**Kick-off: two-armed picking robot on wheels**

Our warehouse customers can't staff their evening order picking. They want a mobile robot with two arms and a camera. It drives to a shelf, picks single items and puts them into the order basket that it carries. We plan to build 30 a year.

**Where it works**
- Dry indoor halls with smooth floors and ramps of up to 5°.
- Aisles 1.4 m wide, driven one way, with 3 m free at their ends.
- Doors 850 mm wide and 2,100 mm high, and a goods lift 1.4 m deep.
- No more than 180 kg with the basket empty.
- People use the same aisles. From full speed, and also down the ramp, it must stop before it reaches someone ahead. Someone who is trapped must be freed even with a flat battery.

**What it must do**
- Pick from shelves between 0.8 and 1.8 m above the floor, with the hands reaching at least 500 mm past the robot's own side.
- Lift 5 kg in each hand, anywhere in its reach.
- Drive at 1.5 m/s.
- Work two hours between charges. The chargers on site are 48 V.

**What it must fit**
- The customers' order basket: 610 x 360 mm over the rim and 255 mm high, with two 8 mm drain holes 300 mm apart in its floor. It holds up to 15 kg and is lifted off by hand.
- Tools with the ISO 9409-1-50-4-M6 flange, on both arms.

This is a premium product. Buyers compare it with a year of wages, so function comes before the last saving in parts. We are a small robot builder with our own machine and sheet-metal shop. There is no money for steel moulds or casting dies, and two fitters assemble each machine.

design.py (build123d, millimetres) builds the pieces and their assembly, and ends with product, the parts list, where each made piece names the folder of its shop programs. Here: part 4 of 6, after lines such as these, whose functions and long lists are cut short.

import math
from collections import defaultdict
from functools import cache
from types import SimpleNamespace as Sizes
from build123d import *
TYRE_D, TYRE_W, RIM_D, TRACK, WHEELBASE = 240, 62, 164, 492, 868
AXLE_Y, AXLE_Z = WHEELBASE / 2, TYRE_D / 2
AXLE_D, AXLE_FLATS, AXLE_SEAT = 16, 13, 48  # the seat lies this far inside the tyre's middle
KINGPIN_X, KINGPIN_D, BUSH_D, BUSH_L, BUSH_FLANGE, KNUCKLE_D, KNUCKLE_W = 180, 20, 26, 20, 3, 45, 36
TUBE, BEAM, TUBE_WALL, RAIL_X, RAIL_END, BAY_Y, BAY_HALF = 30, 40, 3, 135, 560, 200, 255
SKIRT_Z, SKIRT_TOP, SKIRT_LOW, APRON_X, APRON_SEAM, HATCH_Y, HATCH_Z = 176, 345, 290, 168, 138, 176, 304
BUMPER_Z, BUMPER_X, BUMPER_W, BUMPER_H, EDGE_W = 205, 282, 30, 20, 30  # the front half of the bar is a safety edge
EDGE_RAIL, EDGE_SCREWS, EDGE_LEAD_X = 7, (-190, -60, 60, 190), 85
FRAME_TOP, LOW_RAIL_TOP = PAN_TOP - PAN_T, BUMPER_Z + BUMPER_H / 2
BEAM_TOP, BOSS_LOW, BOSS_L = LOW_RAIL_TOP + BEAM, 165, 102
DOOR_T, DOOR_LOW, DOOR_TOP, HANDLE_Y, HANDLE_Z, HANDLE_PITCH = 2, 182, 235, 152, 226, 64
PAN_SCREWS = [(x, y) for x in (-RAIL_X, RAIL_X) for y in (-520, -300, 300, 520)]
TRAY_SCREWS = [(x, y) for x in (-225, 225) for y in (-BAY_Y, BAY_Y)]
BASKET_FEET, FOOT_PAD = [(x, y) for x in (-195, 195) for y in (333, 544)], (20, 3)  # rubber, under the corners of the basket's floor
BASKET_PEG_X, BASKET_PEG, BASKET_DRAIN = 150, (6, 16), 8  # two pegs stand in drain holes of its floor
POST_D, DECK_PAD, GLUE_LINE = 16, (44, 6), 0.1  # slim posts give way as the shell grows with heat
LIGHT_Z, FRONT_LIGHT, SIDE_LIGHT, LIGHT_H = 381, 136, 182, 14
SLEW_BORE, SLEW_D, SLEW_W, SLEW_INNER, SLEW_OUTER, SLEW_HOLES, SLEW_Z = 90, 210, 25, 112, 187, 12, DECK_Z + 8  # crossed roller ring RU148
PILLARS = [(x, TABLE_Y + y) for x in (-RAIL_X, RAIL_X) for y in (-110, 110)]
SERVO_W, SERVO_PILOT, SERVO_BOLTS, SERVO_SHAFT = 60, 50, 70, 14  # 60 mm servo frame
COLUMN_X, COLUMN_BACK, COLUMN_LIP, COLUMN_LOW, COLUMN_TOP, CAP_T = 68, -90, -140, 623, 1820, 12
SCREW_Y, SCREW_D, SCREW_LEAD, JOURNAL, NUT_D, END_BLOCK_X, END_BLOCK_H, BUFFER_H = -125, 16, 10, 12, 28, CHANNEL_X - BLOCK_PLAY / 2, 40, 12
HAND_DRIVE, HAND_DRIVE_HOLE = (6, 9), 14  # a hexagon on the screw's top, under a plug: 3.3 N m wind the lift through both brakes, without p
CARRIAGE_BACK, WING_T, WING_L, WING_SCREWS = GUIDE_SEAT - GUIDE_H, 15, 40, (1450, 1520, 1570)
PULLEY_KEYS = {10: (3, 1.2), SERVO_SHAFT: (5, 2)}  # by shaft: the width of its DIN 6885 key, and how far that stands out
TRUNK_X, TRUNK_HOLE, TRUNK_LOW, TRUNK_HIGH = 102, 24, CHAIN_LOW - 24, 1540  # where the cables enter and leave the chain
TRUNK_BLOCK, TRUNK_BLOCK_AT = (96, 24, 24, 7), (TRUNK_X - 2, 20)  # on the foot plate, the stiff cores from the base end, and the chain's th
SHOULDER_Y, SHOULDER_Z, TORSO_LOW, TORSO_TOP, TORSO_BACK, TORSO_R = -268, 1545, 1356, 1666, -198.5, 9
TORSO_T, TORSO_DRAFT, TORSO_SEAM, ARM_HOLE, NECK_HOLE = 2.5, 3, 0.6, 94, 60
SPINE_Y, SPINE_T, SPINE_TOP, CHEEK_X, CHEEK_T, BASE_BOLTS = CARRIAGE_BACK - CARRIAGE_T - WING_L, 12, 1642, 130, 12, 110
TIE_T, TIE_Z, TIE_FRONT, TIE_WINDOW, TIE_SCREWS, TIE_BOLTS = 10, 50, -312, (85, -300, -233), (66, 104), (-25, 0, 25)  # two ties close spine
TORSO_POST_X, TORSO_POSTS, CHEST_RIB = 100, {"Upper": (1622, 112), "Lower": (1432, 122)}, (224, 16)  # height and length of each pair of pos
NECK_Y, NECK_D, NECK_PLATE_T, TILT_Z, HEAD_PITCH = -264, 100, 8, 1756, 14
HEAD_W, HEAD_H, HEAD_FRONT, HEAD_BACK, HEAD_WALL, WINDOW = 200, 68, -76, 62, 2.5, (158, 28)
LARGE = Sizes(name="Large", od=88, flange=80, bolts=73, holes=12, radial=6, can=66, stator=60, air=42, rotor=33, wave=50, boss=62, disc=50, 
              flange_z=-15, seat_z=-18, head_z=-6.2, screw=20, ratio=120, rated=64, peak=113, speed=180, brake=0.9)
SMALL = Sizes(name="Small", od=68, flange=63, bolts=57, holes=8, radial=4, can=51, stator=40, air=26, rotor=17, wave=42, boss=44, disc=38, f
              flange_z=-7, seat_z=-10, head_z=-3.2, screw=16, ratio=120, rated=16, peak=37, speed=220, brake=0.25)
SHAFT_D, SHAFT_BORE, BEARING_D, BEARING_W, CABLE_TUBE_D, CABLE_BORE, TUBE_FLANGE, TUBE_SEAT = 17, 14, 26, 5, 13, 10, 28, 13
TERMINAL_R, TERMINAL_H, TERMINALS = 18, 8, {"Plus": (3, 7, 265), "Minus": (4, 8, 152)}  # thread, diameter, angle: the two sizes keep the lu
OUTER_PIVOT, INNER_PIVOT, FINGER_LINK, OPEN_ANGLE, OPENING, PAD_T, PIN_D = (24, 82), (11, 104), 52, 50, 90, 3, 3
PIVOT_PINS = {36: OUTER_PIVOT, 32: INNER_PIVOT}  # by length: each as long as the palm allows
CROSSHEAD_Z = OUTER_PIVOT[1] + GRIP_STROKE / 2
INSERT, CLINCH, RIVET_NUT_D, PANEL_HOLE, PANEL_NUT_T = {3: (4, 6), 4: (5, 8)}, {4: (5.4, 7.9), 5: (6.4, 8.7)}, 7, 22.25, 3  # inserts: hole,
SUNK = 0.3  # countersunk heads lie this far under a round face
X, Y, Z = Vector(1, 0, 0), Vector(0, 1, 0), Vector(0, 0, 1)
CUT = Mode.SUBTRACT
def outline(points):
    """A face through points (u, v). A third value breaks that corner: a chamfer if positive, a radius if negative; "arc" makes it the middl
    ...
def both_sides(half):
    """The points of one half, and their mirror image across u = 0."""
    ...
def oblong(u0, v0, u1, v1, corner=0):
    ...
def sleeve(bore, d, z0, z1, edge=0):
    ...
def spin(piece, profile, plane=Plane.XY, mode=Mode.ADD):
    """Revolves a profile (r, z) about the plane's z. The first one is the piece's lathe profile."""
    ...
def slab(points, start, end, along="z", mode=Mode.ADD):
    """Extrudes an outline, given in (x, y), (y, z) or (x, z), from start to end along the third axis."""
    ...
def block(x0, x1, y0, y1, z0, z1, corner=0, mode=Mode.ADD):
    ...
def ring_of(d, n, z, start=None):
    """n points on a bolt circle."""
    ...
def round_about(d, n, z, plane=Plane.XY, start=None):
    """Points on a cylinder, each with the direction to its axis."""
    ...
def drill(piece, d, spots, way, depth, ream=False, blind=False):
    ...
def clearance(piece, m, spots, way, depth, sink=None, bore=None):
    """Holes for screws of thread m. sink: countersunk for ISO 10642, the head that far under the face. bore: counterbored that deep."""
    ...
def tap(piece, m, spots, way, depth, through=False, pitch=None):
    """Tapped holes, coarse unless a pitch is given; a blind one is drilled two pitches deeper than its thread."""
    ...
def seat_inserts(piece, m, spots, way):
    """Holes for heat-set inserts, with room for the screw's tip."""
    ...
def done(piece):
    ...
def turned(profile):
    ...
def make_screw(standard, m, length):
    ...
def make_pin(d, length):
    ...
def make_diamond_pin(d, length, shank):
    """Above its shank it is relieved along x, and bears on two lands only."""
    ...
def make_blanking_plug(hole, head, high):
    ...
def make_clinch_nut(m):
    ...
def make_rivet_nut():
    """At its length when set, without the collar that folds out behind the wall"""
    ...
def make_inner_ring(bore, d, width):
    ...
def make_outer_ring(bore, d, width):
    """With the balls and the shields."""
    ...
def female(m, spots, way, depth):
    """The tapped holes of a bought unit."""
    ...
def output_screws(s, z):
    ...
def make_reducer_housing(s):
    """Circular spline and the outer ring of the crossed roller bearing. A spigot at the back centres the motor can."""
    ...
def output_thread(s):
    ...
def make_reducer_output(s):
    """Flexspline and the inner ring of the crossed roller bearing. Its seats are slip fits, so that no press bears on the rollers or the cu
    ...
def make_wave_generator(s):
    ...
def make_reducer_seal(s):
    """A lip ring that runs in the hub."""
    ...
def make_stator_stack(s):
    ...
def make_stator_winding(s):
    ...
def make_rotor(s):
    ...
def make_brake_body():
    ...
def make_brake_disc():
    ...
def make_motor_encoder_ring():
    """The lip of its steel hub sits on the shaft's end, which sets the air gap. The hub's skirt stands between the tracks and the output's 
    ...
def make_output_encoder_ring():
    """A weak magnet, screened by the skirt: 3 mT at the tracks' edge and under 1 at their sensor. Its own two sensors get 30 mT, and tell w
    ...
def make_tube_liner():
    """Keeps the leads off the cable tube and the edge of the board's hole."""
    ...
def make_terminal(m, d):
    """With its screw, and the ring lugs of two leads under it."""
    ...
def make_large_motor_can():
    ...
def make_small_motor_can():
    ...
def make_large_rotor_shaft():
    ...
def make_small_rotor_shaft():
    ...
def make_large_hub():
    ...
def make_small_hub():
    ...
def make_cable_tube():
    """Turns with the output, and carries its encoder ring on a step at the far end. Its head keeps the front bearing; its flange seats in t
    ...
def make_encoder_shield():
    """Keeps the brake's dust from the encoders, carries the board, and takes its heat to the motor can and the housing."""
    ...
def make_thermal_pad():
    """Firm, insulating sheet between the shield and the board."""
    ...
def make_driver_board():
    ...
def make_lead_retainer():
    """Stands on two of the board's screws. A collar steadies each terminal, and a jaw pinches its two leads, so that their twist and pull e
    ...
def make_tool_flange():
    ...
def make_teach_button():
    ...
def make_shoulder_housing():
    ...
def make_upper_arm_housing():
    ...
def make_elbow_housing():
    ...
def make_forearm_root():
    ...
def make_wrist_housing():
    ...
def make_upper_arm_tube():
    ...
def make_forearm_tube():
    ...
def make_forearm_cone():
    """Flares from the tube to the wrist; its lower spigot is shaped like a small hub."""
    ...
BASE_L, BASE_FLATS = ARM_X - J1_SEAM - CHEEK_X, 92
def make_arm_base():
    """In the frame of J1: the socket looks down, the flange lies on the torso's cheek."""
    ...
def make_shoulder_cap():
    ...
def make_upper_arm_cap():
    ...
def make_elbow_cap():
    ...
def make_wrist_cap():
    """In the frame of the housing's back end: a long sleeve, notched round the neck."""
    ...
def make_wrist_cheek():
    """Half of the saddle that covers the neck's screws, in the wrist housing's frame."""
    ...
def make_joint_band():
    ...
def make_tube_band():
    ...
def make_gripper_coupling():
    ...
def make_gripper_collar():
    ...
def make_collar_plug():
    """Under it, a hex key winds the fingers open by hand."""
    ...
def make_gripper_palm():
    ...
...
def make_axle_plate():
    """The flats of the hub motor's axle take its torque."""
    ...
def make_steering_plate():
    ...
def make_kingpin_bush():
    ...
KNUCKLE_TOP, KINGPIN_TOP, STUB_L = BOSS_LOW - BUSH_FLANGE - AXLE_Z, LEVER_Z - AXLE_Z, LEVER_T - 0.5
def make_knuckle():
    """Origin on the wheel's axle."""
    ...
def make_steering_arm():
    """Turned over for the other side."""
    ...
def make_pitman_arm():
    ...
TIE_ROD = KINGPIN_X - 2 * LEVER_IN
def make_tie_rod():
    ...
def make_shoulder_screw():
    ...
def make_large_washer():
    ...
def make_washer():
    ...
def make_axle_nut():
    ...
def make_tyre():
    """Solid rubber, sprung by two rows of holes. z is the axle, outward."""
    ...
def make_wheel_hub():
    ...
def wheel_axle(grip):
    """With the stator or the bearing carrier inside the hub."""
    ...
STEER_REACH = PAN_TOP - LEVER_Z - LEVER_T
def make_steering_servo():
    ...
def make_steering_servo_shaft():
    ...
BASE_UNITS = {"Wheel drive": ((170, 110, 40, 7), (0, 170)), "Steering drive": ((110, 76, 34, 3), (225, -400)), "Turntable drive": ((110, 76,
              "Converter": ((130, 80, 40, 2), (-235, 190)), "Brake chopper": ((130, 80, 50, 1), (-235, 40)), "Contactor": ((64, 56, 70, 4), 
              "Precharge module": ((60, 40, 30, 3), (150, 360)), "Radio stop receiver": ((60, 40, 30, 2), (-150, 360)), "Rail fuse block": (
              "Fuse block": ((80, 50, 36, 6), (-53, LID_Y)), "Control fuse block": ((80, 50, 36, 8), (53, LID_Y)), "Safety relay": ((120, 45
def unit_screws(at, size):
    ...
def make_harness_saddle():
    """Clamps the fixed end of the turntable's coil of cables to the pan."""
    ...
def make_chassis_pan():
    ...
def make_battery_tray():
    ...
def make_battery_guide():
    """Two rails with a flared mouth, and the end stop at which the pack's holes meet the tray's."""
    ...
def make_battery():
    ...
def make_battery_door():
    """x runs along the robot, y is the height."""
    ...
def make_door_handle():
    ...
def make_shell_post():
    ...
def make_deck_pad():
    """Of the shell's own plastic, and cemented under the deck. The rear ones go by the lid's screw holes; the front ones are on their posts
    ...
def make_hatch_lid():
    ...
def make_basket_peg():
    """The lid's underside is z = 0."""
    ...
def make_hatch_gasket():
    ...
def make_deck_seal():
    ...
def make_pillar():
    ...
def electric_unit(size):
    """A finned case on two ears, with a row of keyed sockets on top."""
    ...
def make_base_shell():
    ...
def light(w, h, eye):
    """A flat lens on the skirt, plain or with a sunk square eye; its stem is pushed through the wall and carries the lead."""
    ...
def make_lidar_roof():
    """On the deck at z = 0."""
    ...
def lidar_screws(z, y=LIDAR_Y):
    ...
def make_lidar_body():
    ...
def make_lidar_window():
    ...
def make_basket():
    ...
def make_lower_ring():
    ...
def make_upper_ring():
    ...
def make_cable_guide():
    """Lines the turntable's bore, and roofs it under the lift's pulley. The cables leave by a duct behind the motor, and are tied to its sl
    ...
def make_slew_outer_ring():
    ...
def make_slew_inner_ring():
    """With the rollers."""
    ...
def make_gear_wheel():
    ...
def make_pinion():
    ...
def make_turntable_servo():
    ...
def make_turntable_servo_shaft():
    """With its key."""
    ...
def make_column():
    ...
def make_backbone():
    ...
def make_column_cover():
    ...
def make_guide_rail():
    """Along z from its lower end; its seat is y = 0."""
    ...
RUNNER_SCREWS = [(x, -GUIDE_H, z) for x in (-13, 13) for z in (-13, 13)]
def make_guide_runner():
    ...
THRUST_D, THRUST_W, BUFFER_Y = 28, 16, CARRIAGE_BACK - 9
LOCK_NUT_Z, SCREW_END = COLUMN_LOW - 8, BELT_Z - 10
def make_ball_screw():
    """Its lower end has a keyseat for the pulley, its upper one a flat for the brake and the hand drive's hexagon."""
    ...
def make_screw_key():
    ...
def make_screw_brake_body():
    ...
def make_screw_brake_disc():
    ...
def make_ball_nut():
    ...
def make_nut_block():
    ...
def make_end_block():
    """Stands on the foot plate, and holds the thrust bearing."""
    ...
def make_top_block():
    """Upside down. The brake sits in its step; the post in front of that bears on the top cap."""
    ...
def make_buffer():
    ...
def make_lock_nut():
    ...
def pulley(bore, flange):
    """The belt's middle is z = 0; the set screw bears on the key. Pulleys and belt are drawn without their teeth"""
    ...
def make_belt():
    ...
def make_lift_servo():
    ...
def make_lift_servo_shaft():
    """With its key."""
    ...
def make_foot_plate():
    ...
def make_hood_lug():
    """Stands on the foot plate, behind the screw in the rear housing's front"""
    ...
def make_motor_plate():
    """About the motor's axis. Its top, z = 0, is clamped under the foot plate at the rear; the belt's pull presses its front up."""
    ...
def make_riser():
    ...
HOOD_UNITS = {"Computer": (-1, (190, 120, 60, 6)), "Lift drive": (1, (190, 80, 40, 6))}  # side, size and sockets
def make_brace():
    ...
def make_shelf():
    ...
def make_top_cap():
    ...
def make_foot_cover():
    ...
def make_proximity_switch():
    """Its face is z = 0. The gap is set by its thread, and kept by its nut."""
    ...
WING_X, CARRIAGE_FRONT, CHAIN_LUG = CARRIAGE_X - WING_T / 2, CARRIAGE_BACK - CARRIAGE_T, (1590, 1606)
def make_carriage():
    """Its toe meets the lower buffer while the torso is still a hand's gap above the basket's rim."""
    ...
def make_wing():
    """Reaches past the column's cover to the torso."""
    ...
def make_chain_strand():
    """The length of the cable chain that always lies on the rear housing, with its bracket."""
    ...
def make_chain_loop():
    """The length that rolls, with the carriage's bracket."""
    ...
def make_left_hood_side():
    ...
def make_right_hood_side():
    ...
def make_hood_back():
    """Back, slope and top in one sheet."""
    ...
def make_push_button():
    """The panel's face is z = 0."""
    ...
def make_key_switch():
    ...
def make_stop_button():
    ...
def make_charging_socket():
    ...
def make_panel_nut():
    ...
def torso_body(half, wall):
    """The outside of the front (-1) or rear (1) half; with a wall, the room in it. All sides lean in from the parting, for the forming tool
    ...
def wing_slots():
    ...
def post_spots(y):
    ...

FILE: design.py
def torso_half(half):
    with BuildPart() as cover:
        add(torso_body(half, 0))
        add(torso_body(half, TORSO_T), mode=CUT)
        spin(cover, sleeve(0, ARM_HOLE, -200, 200), Plane((0, SHOULDER_Y, SHOULDER_Z), z_dir=X), CUT)
        spin(cover, sleeve(0, NECK_HOLE, TORSO_TOP - 20, TORSO_TOP + 1), Plane((0, NECK_Y, 0)), CUT)
        if half > 0:
            slab(wing_slots(), TORSO_BACK - 5, TORSO_BACK, "y", CUT)
            drill(cover, TRUNK_HOLE, [(TRUNK_X, TORSO_BACK, TRUNK_HIGH)], -Y, 4)
            clearance(cover, 4, post_spots(TORSO_BACK), -Y, 4)
    return done(cover)


def make_torso_front():
    return torso_half(-1)


def make_torso_back():
    return torso_half(1)


SPINE_FRONT = SPINE_Y - SPINE_T


def torso_post(name):
    length = TORSO_POSTS[name][1]
    with BuildPart() as rod:
        spin(rod, sleeve(0, 14, 0, length, 0.5))
        tap(rod, 4, [(0, 0, 0)], Z, 12)
        tap(rod, 4, [(0, 0, length)], -Z, 12)
    return done(rod)


RIB_SEAT = 4  # left under a screw's head


def chest_rib(name):
    """Joins a pair of posts. Its front has the shape of the chest's inside, which centres on it and is bonded to it from end to end."""
    (z, length), (w, h), over = TORSO_POSTS[name], CHEST_RIB, 40
    back = SPINE_FRONT - length
    with BuildPart() as rib:
        block(-w / 2, w / 2, back - over, back, z - h / 2, z + h / 2)
        add(torso_body(-1, TORSO_T + GLUE_LINE), mode=Mode.INTERSECT)
        clearance(rib, 4, [(x, back - over, z) for x in (-TORSO_POST_X, TORSO_POST_X)], Y, over, bore=over - RIB_SEAT)
    return done(rib)


def make_upper_chest_rib():
    return chest_rib("Upper")


def make_lower_chest_rib():
    return chest_rib("Lower")


def make_upper_torso_post():
    return torso_post("Upper")


def make_lower_torso_post():
    return torso_post("Lower")


CHEEK_SCREWS, NECK_PLATE_SCREWS, HUB_AT, HUB_SIZE = (-26, 0, 26), (-30, 30), (0, 1452), (100, 60, 28, 7)
CHEEKS, TIES = [s * (CHEEK_X - CHEEK_T / 2) for s in (-1, 1)], [SHOULDER_Z + s * (TIE_Z + TIE_T / 2) for s in (-1, 1)]
BOX_SCREWS = [(x, SPINE_Y, SHOULDER_Z + z) for x in CHEEKS for z in CHEEK_SCREWS] + [(s * x, SPINE_Y, z) for s in (-1, 1) for x in TIE_SCREWS for z in TIES]


def make_spine_plate():
    with BuildPart() as plate:
        slab(both_sides([(110, 1420, -6), (CHEEK_X + 3, TIES[0] - TIE_T, -6), (CHEEK_X + 3, TIES[1] + TIE_T, -6), (108, SPINE_TOP, -6)]), SPINE_FRONT, SPINE_Y, "y")
        slab(oblong(-55, TIES[0] + 2 * TIE_T, 55, TIES[1] - 2 * TIE_T, -14), SPINE_FRONT, SPINE_Y, "y", CUT)
        front = lambda spots: [(s * x, SPINE_FRONT, z) for s in (-1, 1) for x, z in spots]
        drill(plate, TRUNK_HOLE + 4, [(TRUNK_X, SPINE_FRONT, TRUNK_HIGH)], Y, SPINE_T)  # wider than the cover's, so that the cables lie on plastic
        clearance(plate, 6, front([(WING_X, z) for z in WING_SCREWS]), Y, SPINE_T)
        clearance(plate, 4, post_spots(SPINE_FRONT), Y, SPINE_T)
        clearance(plate, 5, BOX_SCREWS, -Y, SPINE_T, sink=0)
        tap(plate, 4, [(x, SPINE_FRONT, z) for x, z in unit_screws(HUB_AT, HUB_SIZE)], Y, SPINE_T, through=True)
        tap(plate, 5, [(x, SPINE_Y - SPINE_T / 2, SPINE_TOP) for x in NECK_PLATE_SCREWS], -Z, 11)
    return done(plate)


def make_shoulder_cheek():
    """About J1; -y is forward."""
    back = SPINE_FRONT - SHOULDER_Y
    with BuildPart() as cheek:
        slab([(back, -TIE_Z), (back, TIE_Z), (-BASE_FLATS / 2 - 1, TIE_Z, -8), (-BASE_FLATS / 2 - 1, -TIE_Z, -8)], -CHEEK_T / 2, CHEEK_T / 2, "x")
        spin(cheek, sleeve(0, 56, -CHEEK_T, CHEEK_T), Plane.YZ, CUT)
        clearance(cheek, 6, [(CHEEK_T / 2, y, z) for y, z, _ in ring_of(BASE_BOLTS, 4, 0)], -X, CHEEK_T)
        tap(cheek, 5, [(0, back, z) for z in CHEEK_SCREWS], -Y, 14)
        for side in (-1, 1):
            tap(cheek, 6, [(0, y, side * TIE_Z) for y in TIE_BOLTS], Z * -side, 17)
    return done(cheek)


def tie_bolts(z):
    return [(x, SHOULDER_Y + y, z) for x in CHEEKS for y in TIE_BOLTS]


def make_shoulder_tie():
    """Lies across both cheeks, above or below; its middle is z = 0."""
    side, h, (window, near, far) = CHEEK_X - 0.5, TIE_T / 2, TIE_WINDOW
    with BuildPart() as tie:
        slab(both_sides([(side, TIE_FRONT, -8), (side, SPINE_FRONT)]), -h, h)
        block(-window, window, near, far, -h, h, -12, CUT)
        clearance(tie, 6, tie_bolts(h), -Z, TIE_T)
        tap(tie, 5, [(s * x, SPINE_FRONT, 0) for s in (-1, 1) for x in TIE_SCREWS], -Y, 14)
    return done(tie)


# A bus servo: its face is z = 0, the horn stands out of it, and the case's long end lies at -y
BUS_SERVO_SCREWS, HORN_SCREWS, HORN_Z = [(x, y, 0) for x in (-11, 11) for y in (-14, -31)], ring_of(14, 4, 4), 4


def make_bus_servo():
    with BuildPart() as case:
        block(-14.25, 14.25, -35.25, 11.25, -34, 0, -2)
        spin(case, [(0, 0), (5.05, 0), (5.05, -8), (8.05, -8), (8.05, -12), (0, -12)], mode=CUT)
        drill(case, 2.5, BUS_SERVO_SCREWS, -Z, 6)
    return case.part


def make_bus_servo_horn():
    with BuildPart() as horn:
        spin(horn, [(0, -11.95), (8, -11.95), (8, -8.05), (5, -8.05), (5, 0.3), (10.25, 0.3), (10.25, HORN_Z), (0, HORN_Z)])
        drill(horn, 2.5, HORN_SCREWS, -Z, 3.7)
    return horn.part


def make_neck_plate():
    """About the pan axis, on the spine plate's top at z = 0."""
    back = SPINE_Y - NECK_Y
    with BuildPart() as plate:
        slab(both_sides([(22, -42, -6), (42, back, -3)]), 0, NECK_PLATE_T)
        spin(plate, sleeve(0, 22, 0, NECK_PLATE_T), mode=CUT)
        spin(plate, sleeve(0, 10, 0, NECK_PLATE_T), Plane((0, 22, 0)), CUT)
        clearance(plate, 2.5, [(x, y, NECK_PLATE_T) for x, y, _ in BUS_SERVO_SCREWS], -Z, NECK_PLATE_T)
        clearance(plate, 5, [(x, back - SPINE_T / 2, NECK_PLATE_T) for x in NECK_PLATE_SCREWS], -Z, NECK_PLATE_T, sink=0)
    return done(plate)


NECK_FOOT, YOKE_X = SPINE_TOP + HORN_Z, 17


def make_neck():
    """About the pan axis, at its true height. Its cheek carries the tilt servo."""
    skirt, stem = TORSO_TOP + 1, TILT_Z - 39
    with BuildPart() as neck:
        spin(neck, [(0, NECK_FOOT), (10.2, NECK_FOOT), (10.2, NECK_FOOT + 8), (16, skirt - 4), (16, skirt + 14), (27, skirt + 14), (NECK_D / 2 - 4, skirt), (NECK_D / 2, skirt), (NECK_D / 2, skirt + 2),
                    (33, skirt + 20, -15), (22, skirt + 34, -6), (22, stem), (13, stem), (13, skirt - 3), (9.6, NECK_FOOT + 14), (9.6, NECK_FOOT + 13), (0, NECK_FOOT + 13)])
        slab([(-13, stem - 6), (13, stem - 6), (15, stem + 2), (15, TILT_Z - 11.5), (-15, TILT_Z - 11.5), (-15, stem + 2)], YOKE_X, YOKE_X + 3.5, "x")
        slab([(-13, stem - 12), (13, stem - 12), (15, stem + 2), (15, TILT_Z - 18), (-15, TILT_Z - 18), (-15, stem + 2)], YOKE_X, YOKE_X + 7, "x")
        drill(neck, 5.2, [(YOKE_X + 7, x, TILT_Z + y) for x, y, _ in BUS_SERVO_SCREWS if y < -18], -X, 3.5)
        block(-6, 6, 5, 20, NECK_FOOT + 14, skirt + 12, mode=CUT)  # the head's cables go in here, and out at the nape
        block(-5, 5, 5, 30, stem - 18, stem, mode=CUT)
        clearance(neck, 2.5, [(x, y, NECK_FOOT + 13) for x, y, _ in HORN_SCREWS], -Z, 13)
        clearance(neck, 2.5, [(YOKE_X + 3.5, x, TILT_Z + y) for x, y, _ in BUS_SERVO_SCREWS], -X, 3.5)
    return done(neck)


def stadium(w, h):
    return capsule((h / 2 - w / 2, 0), (w / 2 - h / 2, 0), h / 2)


CAMERA, CAMERA_SCREWS, HEAD_SCREWS, FRAME_X = (124, 26, 29), (-47.5, 47.5), [(x, -30) for x in (-52, 52)], YOKE_X + HORN_Z + 2


def make_head_shell():
    """About the tilt axis, level. It slides over the head's frame from the front."""
    t = HEAD_WALL
    with BuildPart() as head:
        slab(stadium(HEAD_W, HEAD_H), HEAD_FRONT, HEAD_BACK - 6, "y")
        fillet(head.faces().sort_by(Axis.Y)[0].edges(), 6)
        slab(stadium(HEAD_W - 2 * t, HEAD_H - 2 * t), HEAD_FRONT + 7, HEAD_BACK, "y", CUT)
        loft([Plane.XZ.offset(-y) * outline(stadium(WINDOW[0] + grow, WINDOW[1] + grow)) for y, grow in ((HEAD_FRONT, 15), (HEAD_FRONT + 2.5, 11))], mode=CUT)
        slab(stadium(WINDOW[0] + 0.5, WINDOW[1] + 0.5), HEAD_FRONT, HEAD_FRONT + 4.5, "y", CUT)
        slab(stadium(WINDOW[0] - 8, WINDOW[1] - 6), HEAD_FRONT, HEAD_FRONT + 7, "y", CUT)
        slab([(-26, HEAD_BACK), (-26, -60, -18), (26, -60, -18), (26, HEAD_BACK)], -HEAD_H / 2, t - HEAD_H / 2, mode=CUT)
        clearance(head, 3, [(x, y, -HEAD_H / 2) for x, y in HEAD_SCREWS], Z, t, sink=0)
    return done(head)


def make_head_frame():
    """The head's back, two ribs and the camera's plate. One rib sits on the tilt servo's horn."""
    low, plate = HEAD_WALL - HEAD_H / 2, HEAD_FRONT + 9 + CAMERA[1]
    with BuildPart() as frame:
        slab(stadium(HEAD_W, HEAD_H), HEAD_BACK - 5.7, HEAD_BACK, "y")
        fillet(frame.faces().sort_by(Axis.Y)[-1].edges(), 5)
        slab(stadium(HEAD_W - 14, HEAD_H - 14), HEAD_BACK - 5.7, HEAD_BACK - 2.5, "y", CUT)
        for x in (FRAME_X + 3, -FRAME_X - 7):
            block(x, x + 4, plate, HEAD_BACK - 2, -22, 22)
        spin(frame, sleeve(0, 20, YOKE_X + HORN_Z, FRAME_X + 3), Plane.YZ)
        block(-57, 57, plate, plate + 3, -16, 16)
        for x, y in HEAD_SCREWS:
            block(x - 5, x + 5, plate, y + 5, low, -10)
        seat_inserts(frame, 3, [(x, y, low) for x, y in HEAD_SCREWS], Z)
        clearance(frame, 4, [(x, plate + 3, 0) for x in CAMERA_SCREWS], -Y, 3)
        clearance(frame, 2.5, [(FRAME_X + 7, y, z) for y, z, _ in HORN_SCREWS], -X, 9)
        drill(frame, 12, [(0, plate + 3, 6)], -Y, 3)
    return done(frame)


def make_head_window():
    with BuildPart() as pane:
        slab(stadium(*WINDOW), 0, 2)
    return done(pane)


def make_depth_camera():
    """Its back is y = 0."""
    w, d, h = CAMERA
    with BuildPart() as camera:
        slab(stadium(w, h), -d, 0, "y")
        drill(camera, 11, [(x, -d, 0) for x in (-47.5, -15, 12, 47.5)], Y, 1.5)
        drill(camera, 4, [(x, 0, 0) for x in CAMERA_SCREWS], -Y, 6)
    return camera.part


# ================================================================ the list of pieces
SHAPES, PIECES = {}, {}
WHITE, BLACK, GREY, RED, SILVER = "#e6e6e8 paint", "#141416 paint", "#8e8f93 paint", "#c1272d paint", "aluminium"
AL, AL_SHEET, AL_CAST, AL_PROFILE, STEEL = "aluminium 6061-T6", "aluminium 5052-H32", "aluminium A356", "aluminium 6063-T6", "mild steel S235"


def made(material, finish, *makers, **more):
    """A made piece is named after its function."""
    for make in makers:
        name = make.__name__[5:].replace("_", " ").capitalize()
        SHAPES[name], PIECES[name] = make, {"folder": make.__name__[5:], "material": material, "finish": finish, **more}


def bought(name, what, make, material=None, finish=None, grams=None, **more):
    SHAPES[name], PIECES[name] = make, {"bought": what, **{k: v for k, v in dict(material=material, finish=finish, grams=grams).items() if v}, **more}
    return name


def fastener(kind, m, length, finish=None):
    standard, words = {"cap": ("ISO4762", "Cap screw"), "sunk": ("ISO10642", "Countersunk screw"), "button": ("ISO7380", "Button screw"), "set": ("ISO4026", "Set screw")}[kind]
    return bought(f"{words} M{m}x{length}", f"{standard} M{m}x{length}", lambda: make_screw(standard, m, length), finish=finish)


def dowel(d, length):
    return bought(f"Pin {d}x{length}", f"ISO2338 {d}x{length}", lambda: make_pin(d, length))


def diamond_pin(d, length, shank):
    return bought(f"Diamond pin {d}x{length}", f"diamond locating pin {d} x {length}, hardened, shank m6, head g6", lambda: make_diamond_pin(d, length, shank), "steel", "bright steel", round(0.005 * d * d * length, 1))


def ball_bearing(name, what, *size, grams=(None, None), **more):
    bought(f"{name} inner ring", what, lambda: make_inner_ring(*size), grams=grams[0], **more)
    bought(f"{name} outer ring", what, lambda: make_outer_ring(*size), grams=grams[1], **more)


def male(d, pitch, z0, z1):
    return [{"male": True, "d": d, "pitch": pitch, "from": [0, 0, z0], "to": [0, 0, z1]}]


made(STEEL, BLACK, make_top_rail, make_low_rail, make_end_post, make_bay_post, make_bay_beam, make_front_beam, make_rear_beam, make_bumper, make_kingpin_boss, make_axle_plate, make_steering_plate,
     make_crush_sleeve)
made("structural steel S355", BLACK, make_steering_arm, make_pitman_arm)
made("steel C45", "blackened steel", make_knuckle, make_gear_wheel, make_pinion)
made(AL_SHEET, "#1d1e20 paint", make_chassis_pan, make_battery_tray)
made(AL_SHEET, "#cfcfd2 paint", make_battery_door, make_left_hood_side, make_right_hood_side, make_hood_back)
made("ABS", "#e6e6ea plastic", make_base_shell, make_torso_front, make_torso_back, make_deck_pad)
made(AL_SHEET, WHITE, make_hatch_lid)
made(AL_SHEET, SILVER, make_battery_guide)
made("silicone", "#e6e6ea plastic", make_hatch_gasket, make_deck_seal)
made("PA12", "white plastic", make_cable_guide, make_upper_chest_rib, make_lower_chest_rib, make_lead_retainer)
made("PA12", WHITE, make_lidar_roof, make_foot_cover, make_neck, make_head_shell, make_head_frame, make_shoulder_cap, make_upper_arm_cap, make_elbow_cap, make_wrist_cap, make_wrist_cheek, make_gripper_palm)
made(AL, RED, make_outer_finger_link, make_inner_finger_link, make_finger_tip)
made("PA12", RED, make_link_spacer, make_finger_jaw)
made(AL, SILVER, make_upper_torso_post, make_lower_torso_post, make_shell_post, make_pillar, make_nut_block, make_foot_plate, make_motor_plate, make_riser, make_brace, make_shelf, make_spine_plate, make_shoulder_cheek, make_neck_plate,
     make_shoulder_tie, make_hood_lug, make_large_motor_can, make_small_motor_can, make_large_hub, make_small_hub, make_cable_tube, make_gripper_coupling, make_crosshead)
made("aluminium 7075-T6", SILVER, make_large_rotor_shaft, make_small_rotor_shaft)
made(AL, "#a4a5a8 paint", make_lower_ring, make_upper_ring)
made(AL, BLACK, make_top_cap, make_end_block, make_top_block, make_carriage, make_wing)
made(AL, GREY, make_gripper_collar)
made(AL, WHITE, make_upper_arm_tube, make_forearm_tube, make_forearm_cone, make_arm_base, make_tool_flange)
made(AL_CAST, WHITE, make_shoulder_housing, make_upper_arm_housing, make_elbow_housing, make_forearm_root, make_wrist_housing)
made(AL_PROFILE, "#7d7e82 paint", make_column, inside=BLACK)
made(AL_PROFILE, "#97989c paint", make_column_cover)
made(AL_PROFILE, SILVER, make_backbone)
made(AL, "black anodised", make_encoder_shield)
made("silicone", "#c9a3a8 plastic", make_thermal_pad)
made("silicone", "#8fa3bd plastic", make_joint_band, make_tube_band)
made("rubber NBR", "#66676a plastic", make_finger_pad)
made("acrylic", "#17181c plastic", make_head_window)
made("FR4", "green", make_driver_board)

# The large reducer is a component set in a slim case, its wave generator straight on the rotor shaft; the catalogue's housed unit, with its 93 flange and Oldham hub, would not go into the 88 joints
for s, gear, motor, grams in ((LARGE, "strain wave reducer, high-torque cup component set 20 (circular spline 70, cup 51), 120 to 1, 52 N m at 2000 rpm, 64 N m mean, 113 N m peak, in an 80 case with crossed roller bearing",
                               "frameless torque motor 60 x 16, bore 33, 48 V, 0.8 N m, with thermistor", (425, 160, 130, 115, 65, 60)),
                              (SMALL, "strain wave reducer, flat hollow unit 17, 120 to 1, 16 N m, 37 N m peak, with crossed roller bearing", "frameless torque motor 40 x 16, bore 17, 48 V, 0.2 N m, with thermistor", (205, 70, 75, 55, 30, 32))):
    bought(f"{s.name} reducer housing", gear, lambda s=s: make_reducer_housing(s), "alloy steel", "grey steel", grams[0])
    bought(f"{s.name} reducer output", gear, lambda s=s: make_reducer_output(s), "bearing steel", "bright steel", grams[1], threads=female(s.m, output_screws(s, s.face), -Z, output_thread(s)))
    bought(f"{s.name} wave generator", gear, lambda s=s: make_wave_generator(s), "alloy steel", "bright steel", grams[2])
    bought(f"{s.name} reducer seal", gear, lambda s=s: make_reducer_seal(s), "rubber NBR", "black rubber", 1)
    bought(f"{s.name} stator", motor, lambda s=s: make_stator_stack(s), "laminated silicon steel", "steel", grams[3])
    bought(f"{s.name} winding", motor, lambda s=s: make_stator_winding(s), "copper, potted", "copper", grams[4])
    bought(f"{s.name} rotor", motor, lambda s=s: make_rotor(s), "steel ring with neodymium magnets", "nickel", grams[5])
ball_bearing("Rotor bearing", "BEARING 6803", SHAFT_D, BEARING_D, BEARING_W)
for name, s, watts in (("Brake", LARGE, 5), ("Wrist brake", SMALL, 3)):  # each slips just under its reducer's peak torque
    s.brake_name, what = name, f"spring-applied brake {s.brake} N m, 24 V {watts} W, bore 17, 50 x 9"
    bought(f"{name} body", what, make_brake_body, "steel", "blackened steel", 85)
    bought(f"{name} disc", what, make_brake_disc, "steel", "bright steel", 15)
bought("Motor encoder ring", "axial nonius encoder ring 34, bore 17, two tracks of 32 and 31 pole pairs, poles 1.5 long, on a skirted steel hub", make_motor_encoder_ring, "ferrite on steel", "dark grey", 14)
bought("Output encoder ring", "ring magnet 16 x 12 x 1.5, hard ferrite Y30, two poles across its diameter", make_output_encoder_ring, "ferrite", "dark grey", 0.7)
bought("Tube liner", "PTFE sleeve 10 x 9, 79 long, flanged at one end", make_tube_liner, "PTFE", "white plastic", 2.6)
for name, (m, d, _) in TERMINALS.items():
    bought(f"{name} terminal", f"surface-mount screw terminal M{m}, 50 A, with screw and two ring lugs", lambda size=(m, d): make_terminal(*size), "brass", "tin", m - 0.5)
bought("Teach button", "flat push button 12 mm, 24 V, sealed", make_teach_button, "plastic", "#b9babd plastic", 2)
ACTUATOR = "linear actuator 48 V 25 W: flat gear motor 38 x 26 and self-locking screw, 800 N at 8 mm/s, 16 mm stroke, with CAN driver, position sensor, hand drive and socket"
bought("Gripper actuator case", ACTUATOR, make_actuator_case, "aluminium", "black", 140)
bought("Gripper actuator rod", ACTUATOR, make_actuator_rod, "stainless steel", "bright steel", 8, threads=female(3, [(0, 0, CROSSHEAD_Z - 4)], -Z, 7))
bought("Collar plug", "blanking plug for a 6 hole, head 8", make_collar_plug, "LDPE", "#d9d9db plastic", 0.3)

for m, (d, length) in INSERT.items():
    bought(f"Insert M{m}", f"INSERT M{m}x{length}", lambda size=(m, d, -length, 0): turned(sleeve(*size)))
for m in CLINCH:
    bought(f"Clinch nut M{m}", f"CLINCH M{m}", lambda m=m: make_clinch_nut(m))
bought("Rivet nut", "blind rivet nut M5, countersunk head, wall 1.5 to 4", make_rivet_nut, "steel", "zinc steel", 2, threads=female(5, [(0, 0, -4.5)], -Z, 5.5))
bought("Bumper plug", "tube plug 30 x 20, ribbed", make_bumper_plug, "LDPE", "black plastic", 4)
SAFETY_EDGE = "pressure-sensitive safety edge 20 x 30, 560 long, 24 V, four-wire, 15 mm overtravel, on its rail"
bought("Safety edge rail", SAFETY_EDGE, make_safety_edge_rail, "aluminium", BLACK, 150, threads=female(5, edge_screws(0), -Y, EDGE_RAIL - 1))
bought("Safety edge", SAFETY_EDGE, make_safety_edge, "rubber EPDM", "black rubber", 120)
bought("Cable bush", "push-in cable sleeve for a 5.5 hole and a 4 cable, 30 long", make_cable_bush, "rubber EPDM", "black rubber", 0.5)
bought("Safety scanner", "safety laser scanner 24 V 4 W, protective field 3 m, two safe outputs, with bracket", make_safety_scanner, "aluminium", BLACK, 650)
bought("Kingpin bush", "flanged sintered bronze bush 20 x 26 x 20", make_kingpin_bush, "sintered bronze", "bronze", 36)
bought("Tie rod", f"adjustable tie rod {TIE_ROD} long with two rod ends, bore 8", make_tie_rod, "steel", "zinc steel", 130)
bought("Shoulder screw", "shoulder screw ISO 7379, 8 x 12, M6", make_shoulder_screw, "steel", "blackened steel", 12, threads=male(6, 1, 0, -9))
bought("Large washer", "extra large washer ISO 7094, M6", make_large_washer, "steel", "zinc steel", 5)
bought("Washer", "ISO7089 M5", make_washer)
bought("Axle nut", "ISO7040 M16", make_axle_nut)
bought("Tyre", "solid honeycomb tyre 240 x 62", make_tyre, "rubber NR", "#151515 rubber", 1200)
for name, what, grip, grams in (("Hub motor", "hub motor 48 V 400 W, 20 N m, flanged and ribbed rim, with encoder and 24 V parking brake 30 N m", AXLE_PLATE_T, (1700, 1900)), ("Front hub", "free wheel hub on two sealed ball bearings, flanged and ribbed rim, one-sided axle 16", KNUCKLE_W, (1100, 600))):
    bought(f"{name} shell", what, make_wheel_hub, "aluminium", "#121212 paint", grams[0])
    bought(f"{name} axle", what, lambda grip=grip: wheel_axle(grip), "steel", "blackened steel", grams[1], threads=male(16, 2, -AXLE_SEAT - grip + 2, -AXLE_SEAT - grip - 23))
STEER_SERVO, TABLE_SERVO, LIFT_SERVO = ("servo gear motor 48 V 100 W, planetary 100 to 1, 30 N m, absolute encoder", "servo gear motor 48 V 200 W, planetary 25 to 1, 15 N m, brake, absolute encoder",
                                        "servo motor 48 V 400 W, 1.27 N m, keyed shaft, brake, absolute encoder")
bought("Steering servo", STEER_SERVO, make_steering_servo, "aluminium", "black", 1700)
bought("Steering servo shaft", STEER_SERVO, make_steering_servo_shaft, "steel", "bright steel", 300, threads=female(6, [(0, 0, STEER_REACH + STUB_L)], -Z, 13))
bought("Turntable servo", TABLE_SERVO, make_turntable_servo, "aluminium", "black", 2100)
bought("Turntable servo shaft", TABLE_SERVO, make_turntable_servo_shaft, "steel", "bright steel", 250)
bought("Lift servo", LIFT_SERVO, make_lift_servo, "aluminium", "black", 1500)
bought("Lift servo shaft", LIFT_SERVO, make_lift_servo_shaft, "steel", "bright steel", 250)
bought("Battery", "lithium iron phosphate battery 48 V 20 Ah, 15 cells, 100 A, with protection board, thermistor, switch input and handle", make_battery, "cells in a steel case", "#2a3442 paint", 11000)
bought("Door handle", "bow handle 82 long, M4 at 64", make_door_handle, "aluminium", "#a9aaad paint", 25, threads=female(4, [(0, y, 0) for y in (-HANDLE_PITCH / 2, HANDLE_PITCH / 2)], Z, 9))
bought("Harness saddle", "cushioned saddle clamp 26 x 26, two M4", make_harness_saddle, "steel", "zinc steel", 25)
UNIT_SIZES = {**{name: unit[0] for name, unit in BASE_UNITS.items()}, **{name: unit[1] for name, unit in HOOD_UNITS.items()}, "Torso hub": HUB_SIZE, "Trunk terminal block": TRUNK_BLOCK}
for name, what, grams in (("Wheel drive", "two-channel servo drive 48 V, 2 x 25 A, CAN, quick stop, safe torque off, brake outputs with a terminal for outside release", 650),
                          ("Steering drive", "servo drive 48 V 8 A, CAN, quick stop, safe torque off", 260),
                          ("Turntable drive", "servo drive 48 V 20 A, CAN, quick stop, safe torque off, brake output with a terminal for outside release; shorts the winding when off", 280),
                          ("Converter", "DC converter 48 V to 24 V 15 A", 600),
                          ("Brake chopper", "brake chopper with its resistor, on at 56 V, 1.5 ohm, 200 W steady, 2 kW for 2 s", 550),
                          ("Contactor", "contactor 48 V 100 A, coil 24 V, with mirror contact", 400),
                          ("Precharge module", "precharge relay and resistor 48 V, 10 ohm, with a ready contact", 80),
                          ("Radio stop receiver", "two-channel radio emergency stop receiver 24 V, paired with a hand-held stop", 90),
                          ("Safety relay", "two-channel safety relay 24 V, four stop inputs, monitored reset, contactor feedback, instant outputs and two delays", 330),
                          ("Release relay", "relay module 24 V 5 A, three relays with blocking diodes, backed by its own 20 Wh buffer with charger and protection", 450),
                          ("Fuse block", "fuse block 58 V, 100 A main fuse, 15 A and 10 A branches", 220),
                          ("Rail fuse block", "fuse block 58 V 100 A, seven branches, with minus bar", 380),
                          ("Control fuse block", "fuse block 32 V, seven branches, with minus bar", 150),
                          ("Computer", "embedded computer 24 V 60 W, 64 GB, inertial unit, CAN, Ethernet, USB", 1500),
                          ("Lift drive", "servo drive 48 V 30 A, CAN, quick stop, safe torque off, force limit, two brake outputs, limit inputs", 500),
                          ("Trunk terminal block", "plug-in terminal block 60 V 76 A, two power poles and four signal poles", 90),
                          ("Torso hub", "fused power, stop line, CAN and USB hub 48 V 60 A with 12 V 3 A output and CAN terminators", 180)):
    bought(name, what, lambda size=UNIT_SIZES[name]: electric_unit(size), "aluminium", "#3b3f46 paint", grams)

for name, w, h, eye in (("Front light", FRONT_LIGHT, LIGHT_H, 0), ("Side light", SIDE_LIGHT, LIGHT_H, 0), ("Large marker light", 12, 12, 5), ("Small marker light", 8, 8, 0)):
    bought(name, f"push-in LED light {w} x {h}, cyan, 24 V {max(w // 40, 0.2)} W", lambda size=(w, h, eye): light(*size), "polycarbonate", "#27f2ee plastic", max(w // 30, 1))
LIDAR = "lidar, 16 lines, 24 V 12 W, Ethernet"
bought("Lidar body", LIDAR, make_lidar_body, "aluminium", "#85878a paint", 800, threads=female(4, lidar_screws(0, 0), Z, 8))
bought("Lidar window", LIDAR, make_lidar_window, "polycarbonate", "#0d0d0c plastic", 50)
bought("Basket", "stacking basket 610 x 360 x 255, with drain holes", make_basket, "PP", "#c88a12 plastic", 1300)
bought("Basket foot", "FOOT {}x{}".format(*FOOT_PAD), lambda: turned(sleeve(0, FOOT_PAD[0], -FOOT_PAD[1], 0)))
bought("Basket peg", "self-clinching pilot pin {} x {}, tapered end".format(*BASKET_PEG), make_basket_peg, "stainless steel", "bright steel", 3.5)
SLEW = "bolted crossed roller bearing 90 x 210 x 25, 12 holes in each ring, static 76.8 kN"
bought("Slewing bearing outer ring", SLEW, make_slew_outer_ring, "bearing steel", "ground steel", 2900)
bought("Slewing bearing inner ring", SLEW, make_slew_inner_ring, "bearing steel", "ground steel", 2000, threads=female(8, ring_of(SLEW_INNER, SLEW_HOLES, SLEW_W), -Z, SLEW_W))
GUIDE, BALL_SCREW = "profile rail and two carriages 15, standard, 1108 long, 11.4 kN", "ball screw and nut 16 x 10, thread 1153 long, 10.8 kN"
bought("Guide rail", GUIDE, make_guide_rail, "bearing steel", "ground steel", 1600)
bought("Guide runner", GUIDE, make_guide_runner, "bearing steel", "ground steel", 180, threads=female(4, RUNNER_SCREWS, Y, 6))
bought("Ball screw", BALL_SCREW, make_ball_screw, "bearing steel", "bright steel", 1750, threads=male(12, 1, LOCK_NUT_Z - 5, COLUMN_LOW + 1))
bought("Ball nut", BALL_SCREW, make_ball_nut, "bearing steel", "grey steel", 241)
ball_bearing("Thrust bearing", "angular contact bearing pair 7001, 12 x 28 x 16", JOURNAL, THRUST_D, THRUST_W, material="bearing steel", finish="ground steel", grams=(13, 31))
ball_bearing("Top bearing", "BEARING 6001", JOURNAL, THRUST_D, 8)
bought("Lock nut", "bearing lock nut M12 x 1", make_lock_nut, "steel", "blackened steel", 14, threads=[{**male(12, 1, 0, 8)[0], "male": False}])
bought("Buffer", "rubber buffer 15 x 12, M4 stud", make_buffer, "rubber NR", "black rubber", 5, threads=male(4, 0.7, 0, -8))
bought("Top plug", "blanking plug for a 14 hole, head 17", lambda: make_blanking_plug(HAND_DRIVE_HOLE, 17, 1), "LDPE", "black plastic", 0.8)
SCREW_BRAKE = "flat spring-applied brake 1.3 N m, 24 V 7 W, 56 x 14.5, bore 8 with flat"  # twice the 0.6 N m that torso, arms and payload put on the screw
bought("Screw brake body", SCREW_BRAKE, make_screw_brake_body, "steel", "blackened steel", 165)
bought("Screw brake disc", SCREW_BRAKE, make_screw_brake_disc, "steel", "blackened steel", 25)
for length in PIVOT_PINS:  # the knurl is left out
    bought(f"Pin 3x{length}", f"knurled pin 3 x {length}, hardened and ground, with a straight knurl on its last 5 mm that bites in plastics", lambda length=length: make_pin(PIN_D, length), "stainless steel", "bright steel", round(length / 18, 1))
bought("Screw key", "parallel key DIN 6885 A, 3 x 3 x 20", make_screw_key, "steel", "bright steel", 1.4)
for name, bore, flange in (("Screw pulley", 10, 36), ("Motor pulley", SERVO_SHAFT, None)):
    bought(name, f"timing pulley HTD 5M, 20 teeth, 15 wide, bore {bore} with keyway, {'two' if flange else 'no'} flanges", lambda size=(bore, flange): pulley(*size), "aluminium", SILVER, 40,
           threads=female(4, [(13, 0, 14)], -X, 12.8 - bore / 2 - PULLEY_KEYS[bore][1]))
bought("Belt", "timing belt round-tooth 5 mm, 15 wide, endless, 250 long, 50 teeth", make_belt, "rubber", "black rubber", 14, flexible=True)
bought("Proximity switch", "inductive proximity switch M8 x 1, 24 V, 2 mm on all metals", make_proximity_switch, "brass", "nickel", 15, threads=male(8, 1, 0, 13))
CHAIN = "cable chain 46 x 20, bend radius 28, 1150 long, with end brackets"
bought("Chain strand", CHAIN, make_chain_strand, "PA6", "#111112 plastic", 130)
bought("Chain loop", CHAIN, make_chain_loop, "PA6", "#111112 plastic", 75)
bought("Push button", "panel push button 22 mm, 24 V, lit", make_push_button, "stainless steel", "#b5b3ad paint", 35, threads=male(22, 1, 0, -20))
bought("Main switch", "latching panel push button 22 mm, 48 V, lit", make_push_button, "stainless steel", "#b5b3ad paint", 35, threads=male(22, 1, 0, -20))
bought("Release selector", "key switch 22 mm, 24 V, four positions", make_key_switch, "stainless steel", "#b5b3ad paint", 45, threads=male(22, 1, 0, -20))
bought("Charging socket", "panel socket 22 mm, three shrouded contacts, 60 V 15 A", make_charging_socket, "plastic", "black plastic", 20, threads=male(22, 1, 0, -20))
bought("Stop button", "emergency stop 22 mm, head 40, twist release, two break contacts, 24 V", make_stop_button, "plastic", "red plastic", 55, threads=male(22, 1, 0, -20))
bought("Panel nut", "panel nut M22 x 1", make_panel_nut, "brass", "nickel", 4, threads=[{**male(22, 1, 0, PANEL_NUT_T)[0], "male": False}])
BUS_SERVO = "bus servo 12 V 25 W, 28.5 x 46.5 x 34, 3 N m at stall, absolute encoder"
bought("Head servo", BUS_SERVO, make_bus_servo, "plastic", "black plastic", 70, threads=female(2.5, BUS_SERVO_SCREWS, -Z, 6))
bought("Head servo horn", BUS_SERVO, make_bus_servo_horn, "aluminium", SILVER, 12, threads=female(2.5, HORN_SCREWS, -Z, 3.7))
bought("Depth camera", "depth camera 124 x 26 x 29, USB 5 V 3.5 W, 0.3 to 3 m", make_depth_camera, "aluminium", "dark grey", 115, threads=female(4, [(x, 0, 0) for x in CAMERA_SCREWS], -Y, 6))


# ================================================================ putting it together
PLACES, BODIES = defaultdict(list), defaultdict(list, chassis=[])
JOINS, JOINTS, COUPLES, LOOPS, DRIVES, STOPS, TOOLS, CABLES, WHEELS = ([] for _ in range(9))
HERE = Location()


def facing(origin, z, x=None):
    return Plane(origin, x_dir=x, z_dir=z).location


def rounded(v):
    return [round(c, 4) + 0.0 for c in v]


class Bench:
    """A run of assembly steps. Places and directions are given in its frame; `body` takes the copies."""

    def __init__(self, body, frame=HERE, steps=None):
        self.body, self.frame, self.steps = body, frame, [] if steps is None else steps

    def at(self, frame=HERE, body=None):
        return Bench(body or self.body, self.frame * frame, self.steps)

    def aside(self, frame=HERE, body=None):
        return Bench(body or self.body, self.frame * frame)

    def point(self, at):
        return rounded((self.frame * Pos(Vector(at))).position)

    def way(self, along):
        return rounded((self.frame * Pos(Vector(along))).position - self.frame.position)

    def copy(self, piece, place=HERE, body=None):
        PLACES[piece].append(self.frame * place)
        BODIES[body or self.body].append(name := f"{piece}-{len(PLACES[piece])}")
        return name

    def step(self, names, way, travel, **more):
        route = {"path": [self.way(move) for move in way]} if isinstance(way, list) else {"from": self.way(Vector(way).normalized()), "travel": travel} if way else {}
        self.steps.append({"put": names, **route, **more})
        return names

    def put(self, piece, place=HERE, way=None, travel=60, body=None, **more):
        return self.step([self.copy(piece, place, body)], way, travel, **more)[0]

    def many(self, piece, places, way=None, travel=60, body=None):
        return self.step([self.copy(piece, place, body) for place in places], way, travel)

    def unit(self, parts, place=HERE, way=None, travel=60):
        """The parts of a bought unit, each with its body."""
        return self.step([self.copy(piece, place, body) for piece, body in parts], way, travel)

    def bearing(self, name, turns, place, way, travel=20):
        return self.unit([(f"{name} inner ring", turns), (f"{name} outer ring", None)], place, way, travel)

    def screws(self, kind, m, length, spots, out, body=None, travel=None):
        return self.many(fastener(kind, m, length), [facing(at, out) for at in spots], out, travel or length + 2, body)

    def inserts(self, into, m, spots):
        """Pushed in hot, from below."""
        join("press", into, *self.many(f"Insert M{m}", [facing(at, -Z) for at in spots], -Z, 12))

    def clinch_nuts(self, into, m, spots, out):
        join("press", into, *self.many(f"Clinch nut M{m}", [facing(at, out) for at in spots], out, 5))

    def panel_part(self, piece, place, wall):
        self.at(place).put(piece, HERE, Z, 55)
        self.at(place).put("Panel nut", Pos(0, 0, -wall - PANEL_NUT_T), -Z, 50)

    def radial_screws(self, m, length, d, n, z, start=None, sunk=SUNK):
        for at, inward in round_about(d - 2 * sunk, n, z, start=start):
            self.screws("sunk", m, length, [at], -inward)

    def group(self, name, bench, way=None, travel=100):
        self.steps.append({"group": name, "steps": bench.steps})
        self.step([f"@{name}"], way, travel)

    def joint(self, name, on, moves, at=(0, 0, 0), axis=Z, span=None, kind="hinge", **more):
        JOINTS.append({"name": name, "type": kind, "on": on, "moves": moves, "at": self.point(at), "axis": self.way(axis), **({"range": list(span)} if span else {}), **more})

    def marks(self, *corners):
        """Corners of a cable's way."""
        return [(self.body, Vector(self.point(at))) for at in corners]


def join(how, first, *others):
    JOINS.extend([first, other, how] for other in others)


def drive(joint, by, rated, peak, speed, brake=True):
    DRIVES.append({"joint": joint, "by": list(by), "rated": rated, "peak": peak, "speed": speed, "brake": brake})


def level(spots, z):
    return [(x, y, z) for x, y in spots]


def build_frame():
    f, sides = Bench("chassis"), (-1, 1)
    across = lambda length, y, z: facing((-length / 2, y, z), X, Y)
    beams = dict(zip(sides, f.many("Bay beam", [across(2 * BAY_HALF, s * BAY_Y, SKIRT_Z - TUBE / 2) for s in sides])))
    posts, rails = defaultdict(list), defaultdict(list)
    for sx in sides:
        for sy in sides:
            bay = f.put("Bay post", Pos(sx * RAIL_X, sy * BAY_Y, SKIRT_Z), Z)
            rail = f.put("Low rail", facing((sx * RAIL_X, sy * (BAY_Y + TUBE / 2), LOW_RAIL_TOP - TUBE / 2), Y * sy, X), Y * sy)
            end = f.put("End post", Pos(sx * RAIL_X, sy * (RAIL_END - TUBE / 2), LOW_RAIL_TOP), Z)
            join("weld", bay, beams[sy], rail)  # MIG fillets throughout
            join("weld", end, rail)
            posts[sx] += [bay, end]
            rails[sy].append(rail)
    front = f.put("Front beam", across(2 * KINGPIN_X - BEAM, -AXLE_Y, BEAM_TOP - BEAM / 2), Z)
    rear = f.put("Rear beam", across(2 * (AXLE_PLATE_X - AXLE_PLATE_T), AXLE_Y, BEAM_TOP - BEAM / 2), Z)
    join("weld", front, *rails[-1])
    join("weld", rear, *rails[1])
    bosses = {s: f.put("Kingpin boss", Pos(s * KINGPIN_X, -AXLE_Y, BOSS_LOW), X * s) for s in sides}
    join("weld", front, *bosses.values())
    join("weld", rear, *[f.put("Axle plate", facing((s * (AXLE_PLATE_X - AXLE_PLATE_T), AXLE_Y, AXLE_Z), X * s, Y * s), X * s) for s in sides])
    tops = f.many("Top rail", [facing((s * RAIL_X, RAIL_END, FRAME_TOP - TUBE / 2), -Y, X) for s in sides], Z)
    for s, top in zip(sides, tops):
        join("weld", top, *posts[s], *f.many("Crush sleeve", [Pos(x, y, FRAME_TOP - TUBE) for x, y in PILLARS if x * s > 0], -Z, TUBE))
    join("weld", f.put("Steering plate", Pos(0, -AXLE_Y, FRAME_TOP - 6), Z), *tops)
    bumper = f.put("Bumper", across(2 * BUMPER_X - 8, -RAIL_END - BUMPER_W / 2, BUMPER_Z), -Y)
    join("weld", bumper, *rails[-1])
    for s, top in zip(sides, tops):  # set after the frame is coated
        join("crimp", top, *f.many("Rivet nut", [Pos(x, y, FRAME_TOP) for x, y in PAN_SCREWS if x * s > 0], Z, 15))
        join("crimp", beams[s], *f.many("Rivet nut", [facing((x, y, SKIRT_Z - TUBE), -Z) for x, y in TRAY_SCREWS if y * s > 0], -Z, 15))
    join("crimp", front, *f.at(Pos(0, -AXLE_Y, 0)).many("Rivet nut", [facing(at, -Z) for at in scanner_screws(LOW_RAIL_TOP)], -Z, 15))
    return f, bosses, bumper


def build_wheel(b, name, hub, side, y, carrier):
    w, body = b.aside(facing((side * TRACK / 2, y, AXLE_Z), X * side, Y * side), carrier), f"{name} wheel"
    axle, shell = w.unit([(f"{hub} axle", None), (f"{hub} shell", body)])
    tyre = w.put("Tyre", HERE, Z, 70, body)
    join("press", tyre, shell)  # stretched over the rim
    b.group(body, w, X * side, 120)
    b.at(w.frame, carrier).put("Axle nut", facing((0, 0, -AXLE_SEAT - (KNUCKLE_W if y < 0 else AXLE_PLATE_T)), -Z, X), -Z, 30)
    b.joint(body, carrier, body, (side * TRACK / 2, y, AXLE_Z), X)
    WHEELS.append([body, tyre])
    if y > 0:
        drive(body, (axle, shell), 20, 50, 720)  # 1.5 m/s; its brake is for parking
